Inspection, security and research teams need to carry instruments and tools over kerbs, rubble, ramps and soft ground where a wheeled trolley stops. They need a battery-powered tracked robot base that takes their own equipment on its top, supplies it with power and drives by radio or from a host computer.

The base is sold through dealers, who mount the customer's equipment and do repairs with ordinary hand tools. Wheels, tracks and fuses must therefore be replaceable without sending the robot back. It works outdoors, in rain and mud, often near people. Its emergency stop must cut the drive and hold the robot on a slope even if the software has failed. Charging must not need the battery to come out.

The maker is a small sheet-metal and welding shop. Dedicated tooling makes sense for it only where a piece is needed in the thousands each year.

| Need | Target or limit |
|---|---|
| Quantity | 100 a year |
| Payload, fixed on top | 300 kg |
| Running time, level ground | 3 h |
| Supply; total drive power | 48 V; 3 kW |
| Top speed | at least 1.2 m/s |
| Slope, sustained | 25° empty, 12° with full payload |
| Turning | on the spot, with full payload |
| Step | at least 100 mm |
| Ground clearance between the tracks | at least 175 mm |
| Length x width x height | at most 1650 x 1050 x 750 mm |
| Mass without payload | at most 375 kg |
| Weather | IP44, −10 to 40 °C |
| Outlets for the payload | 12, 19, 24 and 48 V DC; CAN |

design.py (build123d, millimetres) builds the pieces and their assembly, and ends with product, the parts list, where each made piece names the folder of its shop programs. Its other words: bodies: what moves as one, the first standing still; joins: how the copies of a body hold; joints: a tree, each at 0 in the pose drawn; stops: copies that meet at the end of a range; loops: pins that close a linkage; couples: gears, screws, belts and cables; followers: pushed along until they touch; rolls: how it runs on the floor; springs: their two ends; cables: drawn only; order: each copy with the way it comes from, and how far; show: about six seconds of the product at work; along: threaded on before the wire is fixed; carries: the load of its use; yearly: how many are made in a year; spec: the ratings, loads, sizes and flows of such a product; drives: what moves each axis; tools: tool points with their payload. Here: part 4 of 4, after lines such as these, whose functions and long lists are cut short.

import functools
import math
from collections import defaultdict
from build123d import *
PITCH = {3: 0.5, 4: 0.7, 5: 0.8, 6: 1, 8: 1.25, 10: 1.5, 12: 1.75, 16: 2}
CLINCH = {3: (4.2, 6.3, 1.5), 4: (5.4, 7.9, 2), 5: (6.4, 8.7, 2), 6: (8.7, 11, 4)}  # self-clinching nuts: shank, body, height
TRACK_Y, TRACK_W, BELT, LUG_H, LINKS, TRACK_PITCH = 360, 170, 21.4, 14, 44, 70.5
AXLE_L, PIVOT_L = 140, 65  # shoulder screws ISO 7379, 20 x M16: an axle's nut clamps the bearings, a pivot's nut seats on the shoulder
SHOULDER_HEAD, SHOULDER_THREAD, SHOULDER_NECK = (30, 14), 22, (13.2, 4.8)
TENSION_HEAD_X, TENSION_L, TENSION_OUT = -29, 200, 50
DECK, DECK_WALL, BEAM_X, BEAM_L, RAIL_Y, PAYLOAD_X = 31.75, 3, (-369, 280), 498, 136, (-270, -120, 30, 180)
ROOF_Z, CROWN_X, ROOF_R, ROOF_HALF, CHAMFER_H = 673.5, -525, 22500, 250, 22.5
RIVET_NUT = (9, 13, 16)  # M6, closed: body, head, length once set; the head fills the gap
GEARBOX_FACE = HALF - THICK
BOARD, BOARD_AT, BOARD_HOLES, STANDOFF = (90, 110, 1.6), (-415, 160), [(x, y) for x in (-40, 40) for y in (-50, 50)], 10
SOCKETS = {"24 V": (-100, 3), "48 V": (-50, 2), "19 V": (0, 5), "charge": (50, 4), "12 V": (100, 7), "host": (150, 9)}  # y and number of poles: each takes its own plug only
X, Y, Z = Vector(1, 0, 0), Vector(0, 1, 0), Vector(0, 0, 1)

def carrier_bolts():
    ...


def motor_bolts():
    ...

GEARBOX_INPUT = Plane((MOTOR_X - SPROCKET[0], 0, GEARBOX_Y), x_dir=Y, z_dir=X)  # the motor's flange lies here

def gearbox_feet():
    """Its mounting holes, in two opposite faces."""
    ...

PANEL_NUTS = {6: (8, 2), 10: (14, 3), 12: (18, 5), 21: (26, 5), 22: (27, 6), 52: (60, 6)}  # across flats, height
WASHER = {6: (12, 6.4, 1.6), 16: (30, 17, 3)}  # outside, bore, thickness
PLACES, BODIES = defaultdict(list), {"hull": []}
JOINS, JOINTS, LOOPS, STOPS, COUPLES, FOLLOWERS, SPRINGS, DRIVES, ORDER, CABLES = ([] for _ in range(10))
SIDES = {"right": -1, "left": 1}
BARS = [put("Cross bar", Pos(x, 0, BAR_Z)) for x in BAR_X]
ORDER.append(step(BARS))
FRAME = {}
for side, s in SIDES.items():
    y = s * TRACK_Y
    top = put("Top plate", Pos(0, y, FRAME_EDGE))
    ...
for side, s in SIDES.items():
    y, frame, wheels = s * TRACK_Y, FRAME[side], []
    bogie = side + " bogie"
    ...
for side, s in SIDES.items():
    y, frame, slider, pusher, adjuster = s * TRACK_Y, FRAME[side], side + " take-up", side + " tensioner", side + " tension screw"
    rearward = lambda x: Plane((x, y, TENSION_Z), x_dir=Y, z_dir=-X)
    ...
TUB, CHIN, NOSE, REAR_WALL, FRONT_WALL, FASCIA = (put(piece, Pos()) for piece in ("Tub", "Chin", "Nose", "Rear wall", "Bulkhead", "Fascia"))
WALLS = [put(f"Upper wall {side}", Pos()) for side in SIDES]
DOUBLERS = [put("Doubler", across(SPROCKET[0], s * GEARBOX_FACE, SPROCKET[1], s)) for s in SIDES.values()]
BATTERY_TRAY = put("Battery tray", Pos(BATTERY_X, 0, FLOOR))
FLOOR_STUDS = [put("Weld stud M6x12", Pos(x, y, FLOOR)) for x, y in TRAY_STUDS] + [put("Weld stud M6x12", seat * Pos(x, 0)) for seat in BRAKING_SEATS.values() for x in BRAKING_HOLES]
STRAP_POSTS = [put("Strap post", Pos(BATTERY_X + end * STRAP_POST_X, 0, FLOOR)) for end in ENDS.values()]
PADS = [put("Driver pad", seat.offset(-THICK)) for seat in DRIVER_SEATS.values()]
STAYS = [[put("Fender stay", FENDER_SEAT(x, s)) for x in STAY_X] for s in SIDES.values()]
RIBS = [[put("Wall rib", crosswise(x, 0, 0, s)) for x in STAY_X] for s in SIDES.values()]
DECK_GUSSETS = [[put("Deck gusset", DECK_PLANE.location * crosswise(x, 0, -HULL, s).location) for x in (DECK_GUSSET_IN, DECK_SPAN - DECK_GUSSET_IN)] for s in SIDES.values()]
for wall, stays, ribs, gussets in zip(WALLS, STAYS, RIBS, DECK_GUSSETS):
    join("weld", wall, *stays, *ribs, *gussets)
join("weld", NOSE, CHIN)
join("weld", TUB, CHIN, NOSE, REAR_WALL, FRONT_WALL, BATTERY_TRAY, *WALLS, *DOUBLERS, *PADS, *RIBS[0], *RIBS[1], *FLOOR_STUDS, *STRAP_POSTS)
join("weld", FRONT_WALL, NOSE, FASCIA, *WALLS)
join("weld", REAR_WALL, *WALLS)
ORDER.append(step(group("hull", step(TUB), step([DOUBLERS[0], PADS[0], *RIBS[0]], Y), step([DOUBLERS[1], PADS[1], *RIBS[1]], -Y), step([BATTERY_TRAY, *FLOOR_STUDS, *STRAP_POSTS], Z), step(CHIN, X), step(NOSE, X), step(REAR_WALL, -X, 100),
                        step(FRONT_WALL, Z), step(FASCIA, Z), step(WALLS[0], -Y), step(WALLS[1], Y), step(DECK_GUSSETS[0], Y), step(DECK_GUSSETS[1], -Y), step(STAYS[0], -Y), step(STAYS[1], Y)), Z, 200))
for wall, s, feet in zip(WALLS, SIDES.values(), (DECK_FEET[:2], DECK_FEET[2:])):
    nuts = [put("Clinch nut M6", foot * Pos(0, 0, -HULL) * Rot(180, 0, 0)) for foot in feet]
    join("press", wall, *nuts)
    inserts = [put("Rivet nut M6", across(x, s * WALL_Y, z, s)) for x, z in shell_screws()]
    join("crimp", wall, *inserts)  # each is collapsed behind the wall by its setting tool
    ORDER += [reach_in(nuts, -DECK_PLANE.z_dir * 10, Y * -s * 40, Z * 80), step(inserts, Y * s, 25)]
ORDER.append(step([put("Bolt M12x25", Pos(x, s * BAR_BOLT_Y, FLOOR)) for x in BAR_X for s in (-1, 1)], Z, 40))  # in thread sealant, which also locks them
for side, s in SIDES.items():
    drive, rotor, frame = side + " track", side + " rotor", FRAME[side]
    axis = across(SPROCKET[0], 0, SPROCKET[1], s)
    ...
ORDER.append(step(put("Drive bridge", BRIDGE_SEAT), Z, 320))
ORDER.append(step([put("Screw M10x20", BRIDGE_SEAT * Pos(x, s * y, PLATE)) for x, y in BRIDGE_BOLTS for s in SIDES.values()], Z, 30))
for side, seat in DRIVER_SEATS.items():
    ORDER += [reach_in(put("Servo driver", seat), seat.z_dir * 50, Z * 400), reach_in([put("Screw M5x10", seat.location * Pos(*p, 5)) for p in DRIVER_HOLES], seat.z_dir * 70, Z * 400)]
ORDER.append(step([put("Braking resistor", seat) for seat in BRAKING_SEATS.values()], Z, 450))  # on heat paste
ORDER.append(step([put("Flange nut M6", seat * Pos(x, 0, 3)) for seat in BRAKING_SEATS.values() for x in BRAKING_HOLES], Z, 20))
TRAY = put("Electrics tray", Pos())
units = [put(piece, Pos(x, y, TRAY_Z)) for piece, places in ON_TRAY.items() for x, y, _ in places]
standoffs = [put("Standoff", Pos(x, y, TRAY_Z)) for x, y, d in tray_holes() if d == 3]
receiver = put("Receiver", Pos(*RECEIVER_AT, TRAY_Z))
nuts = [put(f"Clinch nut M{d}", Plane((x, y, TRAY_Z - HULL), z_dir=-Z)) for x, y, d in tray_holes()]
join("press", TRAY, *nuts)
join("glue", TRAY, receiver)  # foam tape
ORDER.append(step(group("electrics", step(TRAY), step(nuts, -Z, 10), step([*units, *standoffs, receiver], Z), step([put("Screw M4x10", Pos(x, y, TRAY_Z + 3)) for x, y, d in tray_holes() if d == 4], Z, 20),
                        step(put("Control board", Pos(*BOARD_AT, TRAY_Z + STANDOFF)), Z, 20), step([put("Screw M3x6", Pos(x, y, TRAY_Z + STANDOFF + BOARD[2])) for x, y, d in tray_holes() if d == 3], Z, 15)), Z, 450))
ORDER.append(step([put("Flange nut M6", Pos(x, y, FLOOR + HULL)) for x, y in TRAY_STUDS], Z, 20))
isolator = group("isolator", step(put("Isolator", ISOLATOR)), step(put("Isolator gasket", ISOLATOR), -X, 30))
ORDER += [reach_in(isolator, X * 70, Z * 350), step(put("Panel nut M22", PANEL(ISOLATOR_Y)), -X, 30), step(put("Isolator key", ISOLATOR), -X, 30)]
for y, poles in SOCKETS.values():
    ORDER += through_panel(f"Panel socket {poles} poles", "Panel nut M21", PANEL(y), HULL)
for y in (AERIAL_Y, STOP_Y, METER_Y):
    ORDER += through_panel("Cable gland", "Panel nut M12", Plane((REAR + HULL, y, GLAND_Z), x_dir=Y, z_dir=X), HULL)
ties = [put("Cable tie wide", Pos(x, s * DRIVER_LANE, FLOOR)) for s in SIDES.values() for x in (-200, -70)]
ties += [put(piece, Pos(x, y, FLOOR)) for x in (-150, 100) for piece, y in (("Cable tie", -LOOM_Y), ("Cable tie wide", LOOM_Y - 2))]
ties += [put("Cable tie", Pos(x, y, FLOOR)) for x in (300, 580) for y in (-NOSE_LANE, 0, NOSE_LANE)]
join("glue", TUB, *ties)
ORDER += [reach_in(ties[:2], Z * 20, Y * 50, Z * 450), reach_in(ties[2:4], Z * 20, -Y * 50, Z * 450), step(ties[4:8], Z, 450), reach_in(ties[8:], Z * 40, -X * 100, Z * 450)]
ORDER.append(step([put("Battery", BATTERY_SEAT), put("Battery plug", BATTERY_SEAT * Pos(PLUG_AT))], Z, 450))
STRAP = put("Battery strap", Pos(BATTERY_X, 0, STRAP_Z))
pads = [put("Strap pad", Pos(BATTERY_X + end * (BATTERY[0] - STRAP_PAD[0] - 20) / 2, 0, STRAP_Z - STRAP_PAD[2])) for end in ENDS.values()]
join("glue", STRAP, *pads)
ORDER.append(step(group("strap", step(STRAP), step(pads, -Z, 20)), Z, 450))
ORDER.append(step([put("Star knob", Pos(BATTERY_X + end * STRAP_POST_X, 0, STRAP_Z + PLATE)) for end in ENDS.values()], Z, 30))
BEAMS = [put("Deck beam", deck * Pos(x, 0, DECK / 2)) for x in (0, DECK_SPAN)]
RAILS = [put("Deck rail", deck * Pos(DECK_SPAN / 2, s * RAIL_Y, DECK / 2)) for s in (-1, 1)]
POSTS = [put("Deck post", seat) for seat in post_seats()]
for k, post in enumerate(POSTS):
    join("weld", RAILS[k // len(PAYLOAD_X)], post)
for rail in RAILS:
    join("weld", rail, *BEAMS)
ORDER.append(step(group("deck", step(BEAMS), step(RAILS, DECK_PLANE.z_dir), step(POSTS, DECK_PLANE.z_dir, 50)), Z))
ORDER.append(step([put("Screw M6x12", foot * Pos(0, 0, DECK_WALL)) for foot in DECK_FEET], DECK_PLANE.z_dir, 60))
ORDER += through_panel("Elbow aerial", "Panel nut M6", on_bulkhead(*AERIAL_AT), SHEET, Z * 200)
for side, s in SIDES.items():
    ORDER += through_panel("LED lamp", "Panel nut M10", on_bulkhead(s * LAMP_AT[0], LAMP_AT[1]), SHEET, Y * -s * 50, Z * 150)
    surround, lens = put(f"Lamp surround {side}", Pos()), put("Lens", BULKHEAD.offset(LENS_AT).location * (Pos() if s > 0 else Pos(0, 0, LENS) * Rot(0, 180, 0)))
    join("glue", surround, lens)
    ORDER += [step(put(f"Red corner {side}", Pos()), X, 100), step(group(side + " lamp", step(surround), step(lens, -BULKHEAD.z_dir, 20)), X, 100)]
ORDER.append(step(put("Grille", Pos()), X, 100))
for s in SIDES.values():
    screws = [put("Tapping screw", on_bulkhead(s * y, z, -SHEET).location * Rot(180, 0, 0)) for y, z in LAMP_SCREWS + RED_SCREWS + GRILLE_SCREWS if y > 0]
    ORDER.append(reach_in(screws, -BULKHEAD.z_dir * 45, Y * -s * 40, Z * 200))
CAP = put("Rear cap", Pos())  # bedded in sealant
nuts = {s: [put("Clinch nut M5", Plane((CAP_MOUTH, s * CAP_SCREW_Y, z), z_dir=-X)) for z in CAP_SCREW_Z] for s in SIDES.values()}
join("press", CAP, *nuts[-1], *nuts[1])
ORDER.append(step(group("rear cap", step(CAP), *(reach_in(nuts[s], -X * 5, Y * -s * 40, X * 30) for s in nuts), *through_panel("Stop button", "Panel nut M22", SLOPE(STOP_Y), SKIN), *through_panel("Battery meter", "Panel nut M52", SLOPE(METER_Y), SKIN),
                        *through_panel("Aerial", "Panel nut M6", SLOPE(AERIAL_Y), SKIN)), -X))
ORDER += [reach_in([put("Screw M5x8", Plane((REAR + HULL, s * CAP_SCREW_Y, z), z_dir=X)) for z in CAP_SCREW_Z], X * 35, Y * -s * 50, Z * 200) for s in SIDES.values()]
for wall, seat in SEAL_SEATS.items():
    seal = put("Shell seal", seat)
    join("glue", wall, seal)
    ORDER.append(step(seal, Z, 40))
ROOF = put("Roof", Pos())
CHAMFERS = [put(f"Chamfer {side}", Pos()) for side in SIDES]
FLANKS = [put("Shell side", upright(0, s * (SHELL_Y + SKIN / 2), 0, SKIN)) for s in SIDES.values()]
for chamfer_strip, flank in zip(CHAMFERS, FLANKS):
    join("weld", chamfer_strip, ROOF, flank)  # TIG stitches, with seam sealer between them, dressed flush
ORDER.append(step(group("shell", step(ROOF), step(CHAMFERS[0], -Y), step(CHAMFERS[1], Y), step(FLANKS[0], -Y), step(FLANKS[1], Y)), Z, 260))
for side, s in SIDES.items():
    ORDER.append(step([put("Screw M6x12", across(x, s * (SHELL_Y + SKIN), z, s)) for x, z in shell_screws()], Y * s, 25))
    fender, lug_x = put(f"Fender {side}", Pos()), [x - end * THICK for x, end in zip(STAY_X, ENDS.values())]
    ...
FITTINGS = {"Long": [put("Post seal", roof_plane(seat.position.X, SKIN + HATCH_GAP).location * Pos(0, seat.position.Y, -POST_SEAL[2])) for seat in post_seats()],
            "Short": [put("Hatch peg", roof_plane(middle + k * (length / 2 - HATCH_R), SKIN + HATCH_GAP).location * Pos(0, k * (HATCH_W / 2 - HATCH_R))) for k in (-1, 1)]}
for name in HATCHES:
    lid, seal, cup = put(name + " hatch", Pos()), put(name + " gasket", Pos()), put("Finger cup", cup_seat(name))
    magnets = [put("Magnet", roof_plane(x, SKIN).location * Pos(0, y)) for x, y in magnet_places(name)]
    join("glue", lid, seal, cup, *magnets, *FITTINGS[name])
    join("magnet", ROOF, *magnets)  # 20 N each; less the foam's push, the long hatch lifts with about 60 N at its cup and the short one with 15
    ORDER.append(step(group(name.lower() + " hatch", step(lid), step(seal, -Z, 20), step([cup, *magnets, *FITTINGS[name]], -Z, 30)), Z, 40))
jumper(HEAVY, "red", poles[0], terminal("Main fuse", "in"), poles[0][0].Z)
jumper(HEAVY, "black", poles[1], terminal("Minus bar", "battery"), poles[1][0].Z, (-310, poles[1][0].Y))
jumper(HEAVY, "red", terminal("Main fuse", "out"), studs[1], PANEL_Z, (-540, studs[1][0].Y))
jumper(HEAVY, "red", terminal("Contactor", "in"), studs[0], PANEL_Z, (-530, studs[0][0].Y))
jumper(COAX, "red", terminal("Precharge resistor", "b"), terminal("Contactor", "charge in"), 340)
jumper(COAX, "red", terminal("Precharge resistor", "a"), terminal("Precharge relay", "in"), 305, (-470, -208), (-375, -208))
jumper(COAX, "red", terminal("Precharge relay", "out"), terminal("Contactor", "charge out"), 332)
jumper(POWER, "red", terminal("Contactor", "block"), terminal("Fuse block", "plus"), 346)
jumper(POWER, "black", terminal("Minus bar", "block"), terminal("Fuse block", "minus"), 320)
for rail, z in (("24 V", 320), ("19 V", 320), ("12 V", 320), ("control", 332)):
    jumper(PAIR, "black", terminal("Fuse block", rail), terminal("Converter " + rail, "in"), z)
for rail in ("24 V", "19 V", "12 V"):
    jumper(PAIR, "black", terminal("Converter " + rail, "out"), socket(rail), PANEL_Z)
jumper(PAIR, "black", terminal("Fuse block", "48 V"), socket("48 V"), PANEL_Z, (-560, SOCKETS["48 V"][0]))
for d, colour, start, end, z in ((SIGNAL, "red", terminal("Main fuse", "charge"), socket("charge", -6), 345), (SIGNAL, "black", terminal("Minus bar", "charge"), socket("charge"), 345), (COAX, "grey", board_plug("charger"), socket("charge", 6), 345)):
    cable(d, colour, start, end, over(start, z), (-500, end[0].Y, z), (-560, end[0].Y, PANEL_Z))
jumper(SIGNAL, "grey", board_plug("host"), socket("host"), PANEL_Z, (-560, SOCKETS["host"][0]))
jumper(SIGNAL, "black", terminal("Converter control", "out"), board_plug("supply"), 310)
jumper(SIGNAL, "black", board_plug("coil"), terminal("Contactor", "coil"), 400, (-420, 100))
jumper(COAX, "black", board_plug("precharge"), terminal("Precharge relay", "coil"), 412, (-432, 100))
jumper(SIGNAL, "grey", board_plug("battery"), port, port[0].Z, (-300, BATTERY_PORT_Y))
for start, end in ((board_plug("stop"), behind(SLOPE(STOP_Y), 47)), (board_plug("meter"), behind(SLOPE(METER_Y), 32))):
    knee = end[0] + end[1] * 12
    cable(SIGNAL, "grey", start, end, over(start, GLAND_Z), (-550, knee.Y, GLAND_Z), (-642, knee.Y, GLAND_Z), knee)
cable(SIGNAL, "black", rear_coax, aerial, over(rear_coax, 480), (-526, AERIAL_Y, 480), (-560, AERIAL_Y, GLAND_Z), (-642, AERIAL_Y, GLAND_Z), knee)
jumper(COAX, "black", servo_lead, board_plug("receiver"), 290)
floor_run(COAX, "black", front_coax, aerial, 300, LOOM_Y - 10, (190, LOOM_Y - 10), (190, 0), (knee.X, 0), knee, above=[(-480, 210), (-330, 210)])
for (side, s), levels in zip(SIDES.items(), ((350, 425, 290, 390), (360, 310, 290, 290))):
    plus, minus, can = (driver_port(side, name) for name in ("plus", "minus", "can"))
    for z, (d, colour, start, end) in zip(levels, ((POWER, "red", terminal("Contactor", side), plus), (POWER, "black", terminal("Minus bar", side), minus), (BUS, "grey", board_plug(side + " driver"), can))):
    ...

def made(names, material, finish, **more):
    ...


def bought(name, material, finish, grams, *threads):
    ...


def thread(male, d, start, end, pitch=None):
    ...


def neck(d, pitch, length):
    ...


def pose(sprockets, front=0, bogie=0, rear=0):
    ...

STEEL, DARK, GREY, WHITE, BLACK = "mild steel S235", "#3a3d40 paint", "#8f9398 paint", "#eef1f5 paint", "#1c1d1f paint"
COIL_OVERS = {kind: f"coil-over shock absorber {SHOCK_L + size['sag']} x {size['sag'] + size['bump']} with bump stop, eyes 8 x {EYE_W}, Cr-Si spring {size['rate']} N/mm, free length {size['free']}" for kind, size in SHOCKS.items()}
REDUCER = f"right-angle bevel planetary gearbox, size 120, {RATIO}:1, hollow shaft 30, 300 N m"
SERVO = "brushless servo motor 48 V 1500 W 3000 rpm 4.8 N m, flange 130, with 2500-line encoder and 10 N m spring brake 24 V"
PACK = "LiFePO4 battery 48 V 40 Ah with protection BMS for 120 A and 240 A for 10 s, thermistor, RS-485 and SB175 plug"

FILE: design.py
ISOLATOR_SWITCH = "battery isolator switch 48 V 250 A with key, IP66"
RUBBER_TRACK = f"rubber track {TRACK_W} x {TRACK_PITCH} x {LINKS} with steel cores and cords, "

product = {
    "name": "Tracked obstacle-crossing chassis",
    "yearly": 100,
    "pieces": {
        **made(["Tub", "Chin", "Nose", "Rear wall", "Upper wall right", "Upper wall left", "Bulkhead", "Fascia", "Doubler", "Drive bridge", "Driver pad", "Fender stay", "Wall rib", "Battery tray", "Battery strap", "Strap post", "Deck beam", "Deck rail", "Rear cap"], STEEL, DARK),
        **made(["Roof", "Chamfer right", "Chamfer left", "Shell side", "Fender right", "Fender left", "Fender lug"], STEEL, WHITE),
        **made(["Long hatch", "Short hatch", "Deck post"], STEEL, "#2a2c2f paint"),
        **made(["Long gasket", "Short gasket", "Shell seal", "Post seal"], "foam", "black rubber"),
        **made(["Grille"], "PA12", BLACK),
        **made(["Finger cup", "Hatch peg"], "PA12", "#2a2c2f paint"),
        **made(["Lamp surround right", "Lamp surround left"], "PA12", WHITE),
        **made(["Red corner right", "Red corner left"], "PA12", "#e0262a paint"),
        **made(["Lens"], "acrylic", "white plastic"),
        **made(["Cross bar"], "steel S355", GREY),
        **made(["Side plate", "Top plate", "Web", "Tabbed web", "Tie", "Bar web", "Bar gusset", "Inner shock lug", "Outer shock lug", "Rear shock lug", "Roller bracket", "Bogie plate", "Main arm plate", "End arm plate", "End arm lug", "Pivot boss", "Axle sleeve",
                "Tensioner housing", "Nut plate", "Idler slide", "Push plate"], STEEL, GREY),
        **made(["Drive shaft"], "steel C45", "zinc steel"),
        **made(["Liner"], "acetal (POM)", "black plastic"),
        **made(["Take-up spring"], "spring steel", "zinc steel"),
        **made(["Plunger", "Drive spacer"], "free-cutting steel 11SMnPb30", "zinc steel"),
        **made(["Hub washer"], STEEL, "zinc steel"),
        **made(["Sprocket"], "alloy steel 42CrMo4", "#55585c paint"),
        **made(["Sprocket hub", "Bearing housing"], "steel C45", "#55585c paint"),
        **made(["Wheel centre"], "aluminium A380", "#484b4f paint"),
        **made(["Tyre"], "rubber NR", "#3e4043 rubber"),
        **made(["Electrics tray"], "aluminium 5052-H32", "aluminium"),
        **made(["Control board"], "FR4", "green plastic"),
        **made(["Deck gusset"], STEEL, DARK),
        "Track right": bought(RUBBER_TRACK + "right-hand tread", "rubber", "#202123 rubber", 21000),
        "Track left": bought(RUBBER_TRACK + "left-hand tread", "rubber", "#202123 rubber", 21000),
        **{kind + " rod": bought(name, "steel C45", "blackened steel", 110) for kind, name in COIL_OVERS.items()},
        **{kind + " body": bought(name, "steel C45", "blackened steel", 170) for kind, name in COIL_OVERS.items()},
        **{kind + " spring": bought(name, "spring steel", BLACK, grams) for (kind, name), grams in zip(COIL_OVERS.items(), (160, 410))},
        "Gearbox case": bought(REDUCER, "aluminium A356", "#2f4f7f paint", 8600, *[thread(False, 8, (*p, GEARBOX_FACE), (*p, GEARBOX_FACE - 18)) for p in carrier_bolts()],
                               *[thread(False, 8, *(GEARBOX_INPUT.from_local_coords((*p, z)) for z in (0, 22))) for p in motor_bolts()], *[thread(False, 10, foot.origin, foot.offset(-18).origin) for foot in gearbox_feet()]),
        "Gearbox output": bought(REDUCER, "alloy steel 42CrMo4", "bright steel", 1500),
        "Gearbox input": bought(REDUCER, "alloy steel 42CrMo4", "bright steel", 1200),
        "Motor stator": bought(SERVO, "aluminium 6061-T6", BLACK, 6700),
        "Motor rotor": bought(SERVO, "steel C45", "bright steel", 2500),
        "Servo driver": bought("servo driver 48 V, 50 A continuous, 100 A peak, CAN, with 24 V logic supply, safe torque off, brake output and braking chopper", "aluminium 6061-T6", "black anodised aluminium", 950),
        "Braking resistor": bought("aluminium-housed braking resistor 1.8 ohm 500 W, 2 kW for 20 s, with thermal switch", "aluminium 6063-T6", "aluminium", 950),
        "Battery": bought(PACK, "steel DC01", "#27405e paint", 21900),
        "Battery plug": bought(PACK, "PC", "grey plastic", 180),
        "Main fuse": bought("fuse holder with MEGA fuse 200 A 70 V and a branch with MIDI fuse 30 A 58 V", "PA6", "black plastic", 130),
        "Minus bar": bought("bus bar 250 A with five studs", "PA6", "black plastic", 160),
        "Contactor": bought("sealed DC contactor 250 A with auxiliary contact, coil 24 V 6 W", "PA6", "black plastic", 430),
        "Precharge resistor": bought("aluminium-housed resistor 47 ohm 50 W", "aluminium 6061-T6", "brass", 35),
        "Precharge relay": bought("DC relay 80 V 10 A, coil 24 V 1.2 W", "PA6", "black plastic", 40),
        "Fuse block": bought("blade fuse block 58 V, five ways of 5 to 15 A, with minus bar", "PA6", "black plastic", 140),
        **{f"Converter {volts} V": bought(f"DC-DC converter 48 V to {volts} V {amps} A, current limited", "aluminium A380", "aluminium", 290) for volts, amps in ((24, 10), (19, 6), (12, 10))},
        "Converter control": bought("DC-DC converter 48 V to 24 V 5 A", "aluminium A380", "aluminium", 290),
        "Receiver": bought("2.4 GHz radio control receiver 5 V, SBUS, with two aerial inputs", "ABS", "black plastic", 15),
        "Aerial": bought("2.4 GHz stub aerial with bulkhead lead", "ABS", "black plastic", 12, neck(6, 0.75, 11)),
        "Elbow aerial": bought("2.4 GHz right-angle dipole aerial with bulkhead lead", "ABS", "black plastic", 16, neck(6, 0.75, 11)),
        "Isolator": bought(ISOLATOR_SWITCH, "PA6", "black plastic", 180, thread(True, 22, (0, 0, 0), (0, 0, 18), 1.5)),
        "Isolator key": bought(ISOLATOR_SWITCH, "PA6", "red plastic", 10),
        "Isolator gasket": bought("flat EPDM sealing washer 22 x 40 x 1.5", "rubber", "black rubber", 1.6),
        "Stop button": bought("emergency stop button 22 mm, 40 mm head, twist release, 2 NC, IP65", "PA6", "red plastic", 56, neck(22, 1.5, 13)),
        "Battery meter": bought("battery meter 52 mm, 48 V, IP65", "ABS", "black plastic", 70, neck(52, 2, 20)),
        **{f"Panel socket {poles} poles": bought(f"sealed panel socket SP21, {poles} poles, {30 if poles < 6 else 15 if poles < 8 else 5} A, IP68, with cap", "PA6", "black plastic", 20, neck(21, 1, 12)) for _, poles in SOCKETS.values()},
        "Cable gland": bought("cable gland M12 x 1.5, long thread, cable 3.5 to 7 mm, nylon, IP68", "PA6", "black plastic", 5, neck(12, 1.5, 13)),
        **{name: bought("cable tie 3.6 x 140 on a self-adhesive mount 28 x 28", "PA6", "black plastic", 3) for name in ("Cable tie", "Cable tie wide")},
        "Strap pad": bought("self-adhesive EPDM foam pad 48 x 40 x 6", "foam", "black rubber", 2),
        "LED lamp": bought("sealed LED lamp 24 V 3 W, 23 mm, M10 stem", "aluminium 6061-T6", "clear", 18, neck(10, 1, 19)),
        **{f"Panel nut M{d}": bought(f"panel nut M{d} x {pitch}", "brass C360" if d < 12 else "PA6", "nickel" if d < 12 else "black plastic", grams, thread(False, d, (0, 0, 0), (0, 0, PANEL_NUTS[d][1]), pitch))
           for d, pitch, grams in ((6, 0.75, 0.5), (10, 1, 2.3), (12, 1.5, 1), (21, 1, 2), (22, 1.5, 3), (52, 2, 10))},
        "Wheel bearing outer": bought("ball bearing 6204-2RS", "bearing steel 100Cr6", "bright steel", 75),
        "Wheel bearing inner": bought("ball bearing 6204-2RS", "bearing steel 100Cr6", "bright steel", 31),
        "Drive bearing outer": bought("ball bearing 6207-2RS", "bearing steel 100Cr6", "bright steel", 200),
        "Drive bearing inner": bought("ball bearing 6207-2RS", "bearing steel 100Cr6", "bright steel", 90),
        "Pivot bush": bought("flanged composite bush 20 x 23 x 16.5, flange 30", "mild steel strip with sintered bronze and PTFE lining", "tin-plated steel", 15.8),
        "Shaft seal": bought("rotary shaft seal 50 x 72 x 8, type AS, nbr", "rubber", "black rubber", 33),
        "Key inner": bought("parallel key DIN6885 A 8 x 7 x 50, steel C45", "steel C45", "bright steel", 21),
        "Key outer": bought("parallel key DIN6885 A 10 x 8 x 40, steel C45", "steel C45", "bright steel", 24),
        "Stop pin": {"bought": "ISO2338 8x12"},
        "Magnet": bought("neodymium block magnet 25 x 10 x 2, N35, nickel plated", "NdFeB", "nickel", 3.8),
        **{name: bought(f"shoulder screw 20 x {length}, M16, ISO 7379, 12.9, blackened", "alloy steel 42CrMo4", "blackened steel", grams, thread(True, 16, (0, 0, -length - SHOULDER_NECK[1]), (0, 0, -length - SHOULDER_THREAD)))
           for name, length, grams in (("Axle screw", AXLE_L, 445), ("Pivot screw", PIVOT_L, 260))},
        "Wheel spacer": bought("support washer DIN 988 S 20 x 28 x 2", "spring steel", "bright steel", 4.7),
        **{f"Washer M{d}": {"bought": f"ISO7089 M{d}", "finish": "zinc steel"} for d in WASHER},
        "Tension bolt": {"bought": f"ISO4017 M12x{TENSION_L}", "finish": "zinc steel"},

        **{name: {"bought": "ISO4762 " + name.split()[1], "finish": "zinc steel"} for name in PLACES if name.startswith("Screw")},
        **{name: {"bought": "ISO4017 " + name.split()[1], "finish": "zinc steel"} for name in PLACES if name.startswith("Bolt")},
        "Weld stud M6x12": bought("weld stud M6 x 12, ISO 13918 PT, steel 4.8, copper plated", STEEL, "copper plated steel", 2.3, thread(True, 6, (0, 0, 2), (0, 0, 12))),
        **{f"Nut M{d}": {"bought": f"ISO4032 M{d}", "finish": "zinc steel"} for d in (12, 16)},
        "Lock nut M8": {"bought": "ISO7040 M8", "finish": "zinc steel"},
        "Flange nut M6": bought("serrated flange nut M6, class 8, zinc plated, DIN 6923", "zinc steel", "zinc steel", 3.2, thread(False, 6, (0, 0, 0), (0, 0, 6))),
        "Star knob": bought("star knob 40, M8x20 stud, DIN 6336", "PA6", "black plastic", 30, neck(8, PITCH[8], 20)),
        **{f"Clinch nut M{d}": {"bought": f"CLINCH M{d}"} for d in CLINCH},
        "Rivet nut M6": bought("closed-end steel rivet nut M6, flat head, grip 0.5 to 3.5, 16 long once set", "zinc steel", "zinc steel", 5.5, thread(False, 6, (0, 0, -4), (0, 0, 2 - RIVET_NUT[2]))),
        "Standoff": bought("male-female hexagon standoff M3 x 10 + 6, 5.5 across flats, brass", "brass C360", "brass", 2, thread(True, 3, (0, 0, 0), (0, 0, -6)), thread(False, 3, (0, 0, STANDOFF), (0, 0, STANDOFF - 6))),
        "Tapping screw": {"bought": "TAPPING 4.2x13"},
    },
    "bodies": BODIES,
    "joins": JOINS,
    "joints": JOINTS,
    "stops": STOPS,
    "loops": LOOPS,
    "couples": COUPLES,
    "followers": FOLLOWERS,
    "springs": SPRINGS,
    "drives": DRIVES,
    # Rails. 48 V, 40 Ah, 120 A and 240 A for 10 s: battery plug, 200 A fuse, isolator and contactor in 35 mm2, then 16 mm2 to each servo driver (50 A, 100 A peak); minus returns by the bus bar.
    #   Precharge: 47 ohm and a relay of its own lie across the contactor. The drivers report their link over CAN, and the board closes the contactor at 90 % (0.5 s), then opens the relay.
    #   Charging, 15 A: the 4-pole socket goes by its own 30 A fuse to the battery, ahead of the isolator. The charger's plug bridges a pilot pair, on which the board holds the tracks.
    #   48 V, 40 A in 16 mm2 from ahead of the contactor to the fuse block, which feeds the 48 V socket (15 A) and the four converters.
    #   24 V 10 A, 19 V 6 A and 12 V 10 A: each converter feeds its socket and nothing else.
    #   Control, 24 V 5 A from its own converter (3 A drawn): the board, which makes 5 V (receiver) and 3.3 V, the meter, the lamps (0.13 A each) and the drivers' logic (0.3 A each).
    #   Safe, 24 V 1.8 A: the control rail through both contacts of the stop button in series. It alone feeds the coils of contactor and precharge relay, the drivers' safe-torque-off inputs and their brake supply,
    #     so the button takes the torque away, closes the brakes and opens the contactor without firmware, also downhill. The board reads this rail and the contactor's auxiliary contact.
    # Each motor (39 A, 98 A peak) and its brake (24 V, 0.75 A from the driver's brake output; 250 N m at the sprocket): the orange cable from its driver. Each encoder: the green cable to its driver.
    # Each driver's chopper switches its resistor on at 60 V (33 A, 2 kW) when the battery is full, cold or cut off: the white cable. The resistor's thermal switch makes the driver stop on its brake.
    # Drivers: CAN, logic supply, safe rail and enable in the grey cable from the board. Coils and lamps: the board's MOSFETs. Battery and meter: RS-485. Host: CAN socket. Receiver: SBUS, both aerials by coax.
    # The hull is closed and has no fan: drivers, resistors and gearboxes shed their heat into its 3 m2 of steel.
    "cables": CABLES,
    "order": ORDER,
    "tools": [{"on": POSTS[1], "at": [sum(BEAM_X) / 2, 0, ROOF_Z], "payload_kg": 300}],  # the payload is bolted to the eight posts, over the closed hatch
    "carries": [{"on": POSTS, "newtons": 2943}],
    "rolls": {"along": list(X), "wheels": [list(FRAME[side]["tyres"][k]) for side in SIDES for k in (0, 10)], "driven_by": FRAME["right"]["tyres"][0][0]},
    "show": [
        {"light": True, "seconds": 0.4},
        {"move": pose(120), "seconds": 0.8, "steady": True},
        {"move": pose(240, front=1), "seconds": 0.8, "steady": True},
        {"move": pose(360, bogie=7), "seconds": 0.8, "steady": True},
        {"move": pose(480, rear=1), "seconds": 0.8, "steady": True},
        {"move": pose(600), "seconds": 0.8, "steady": True},
        {"move": pose(0), "seconds": 1.8},
    ],
    "spec": {"size": [1435, 900, 685], "grams": 310000, "volts": 48, "watts": 3000, "ip": 44, "run_hours": 3,
             "loads": [{"joint": "right track", "newton_metres": 280}]},
}
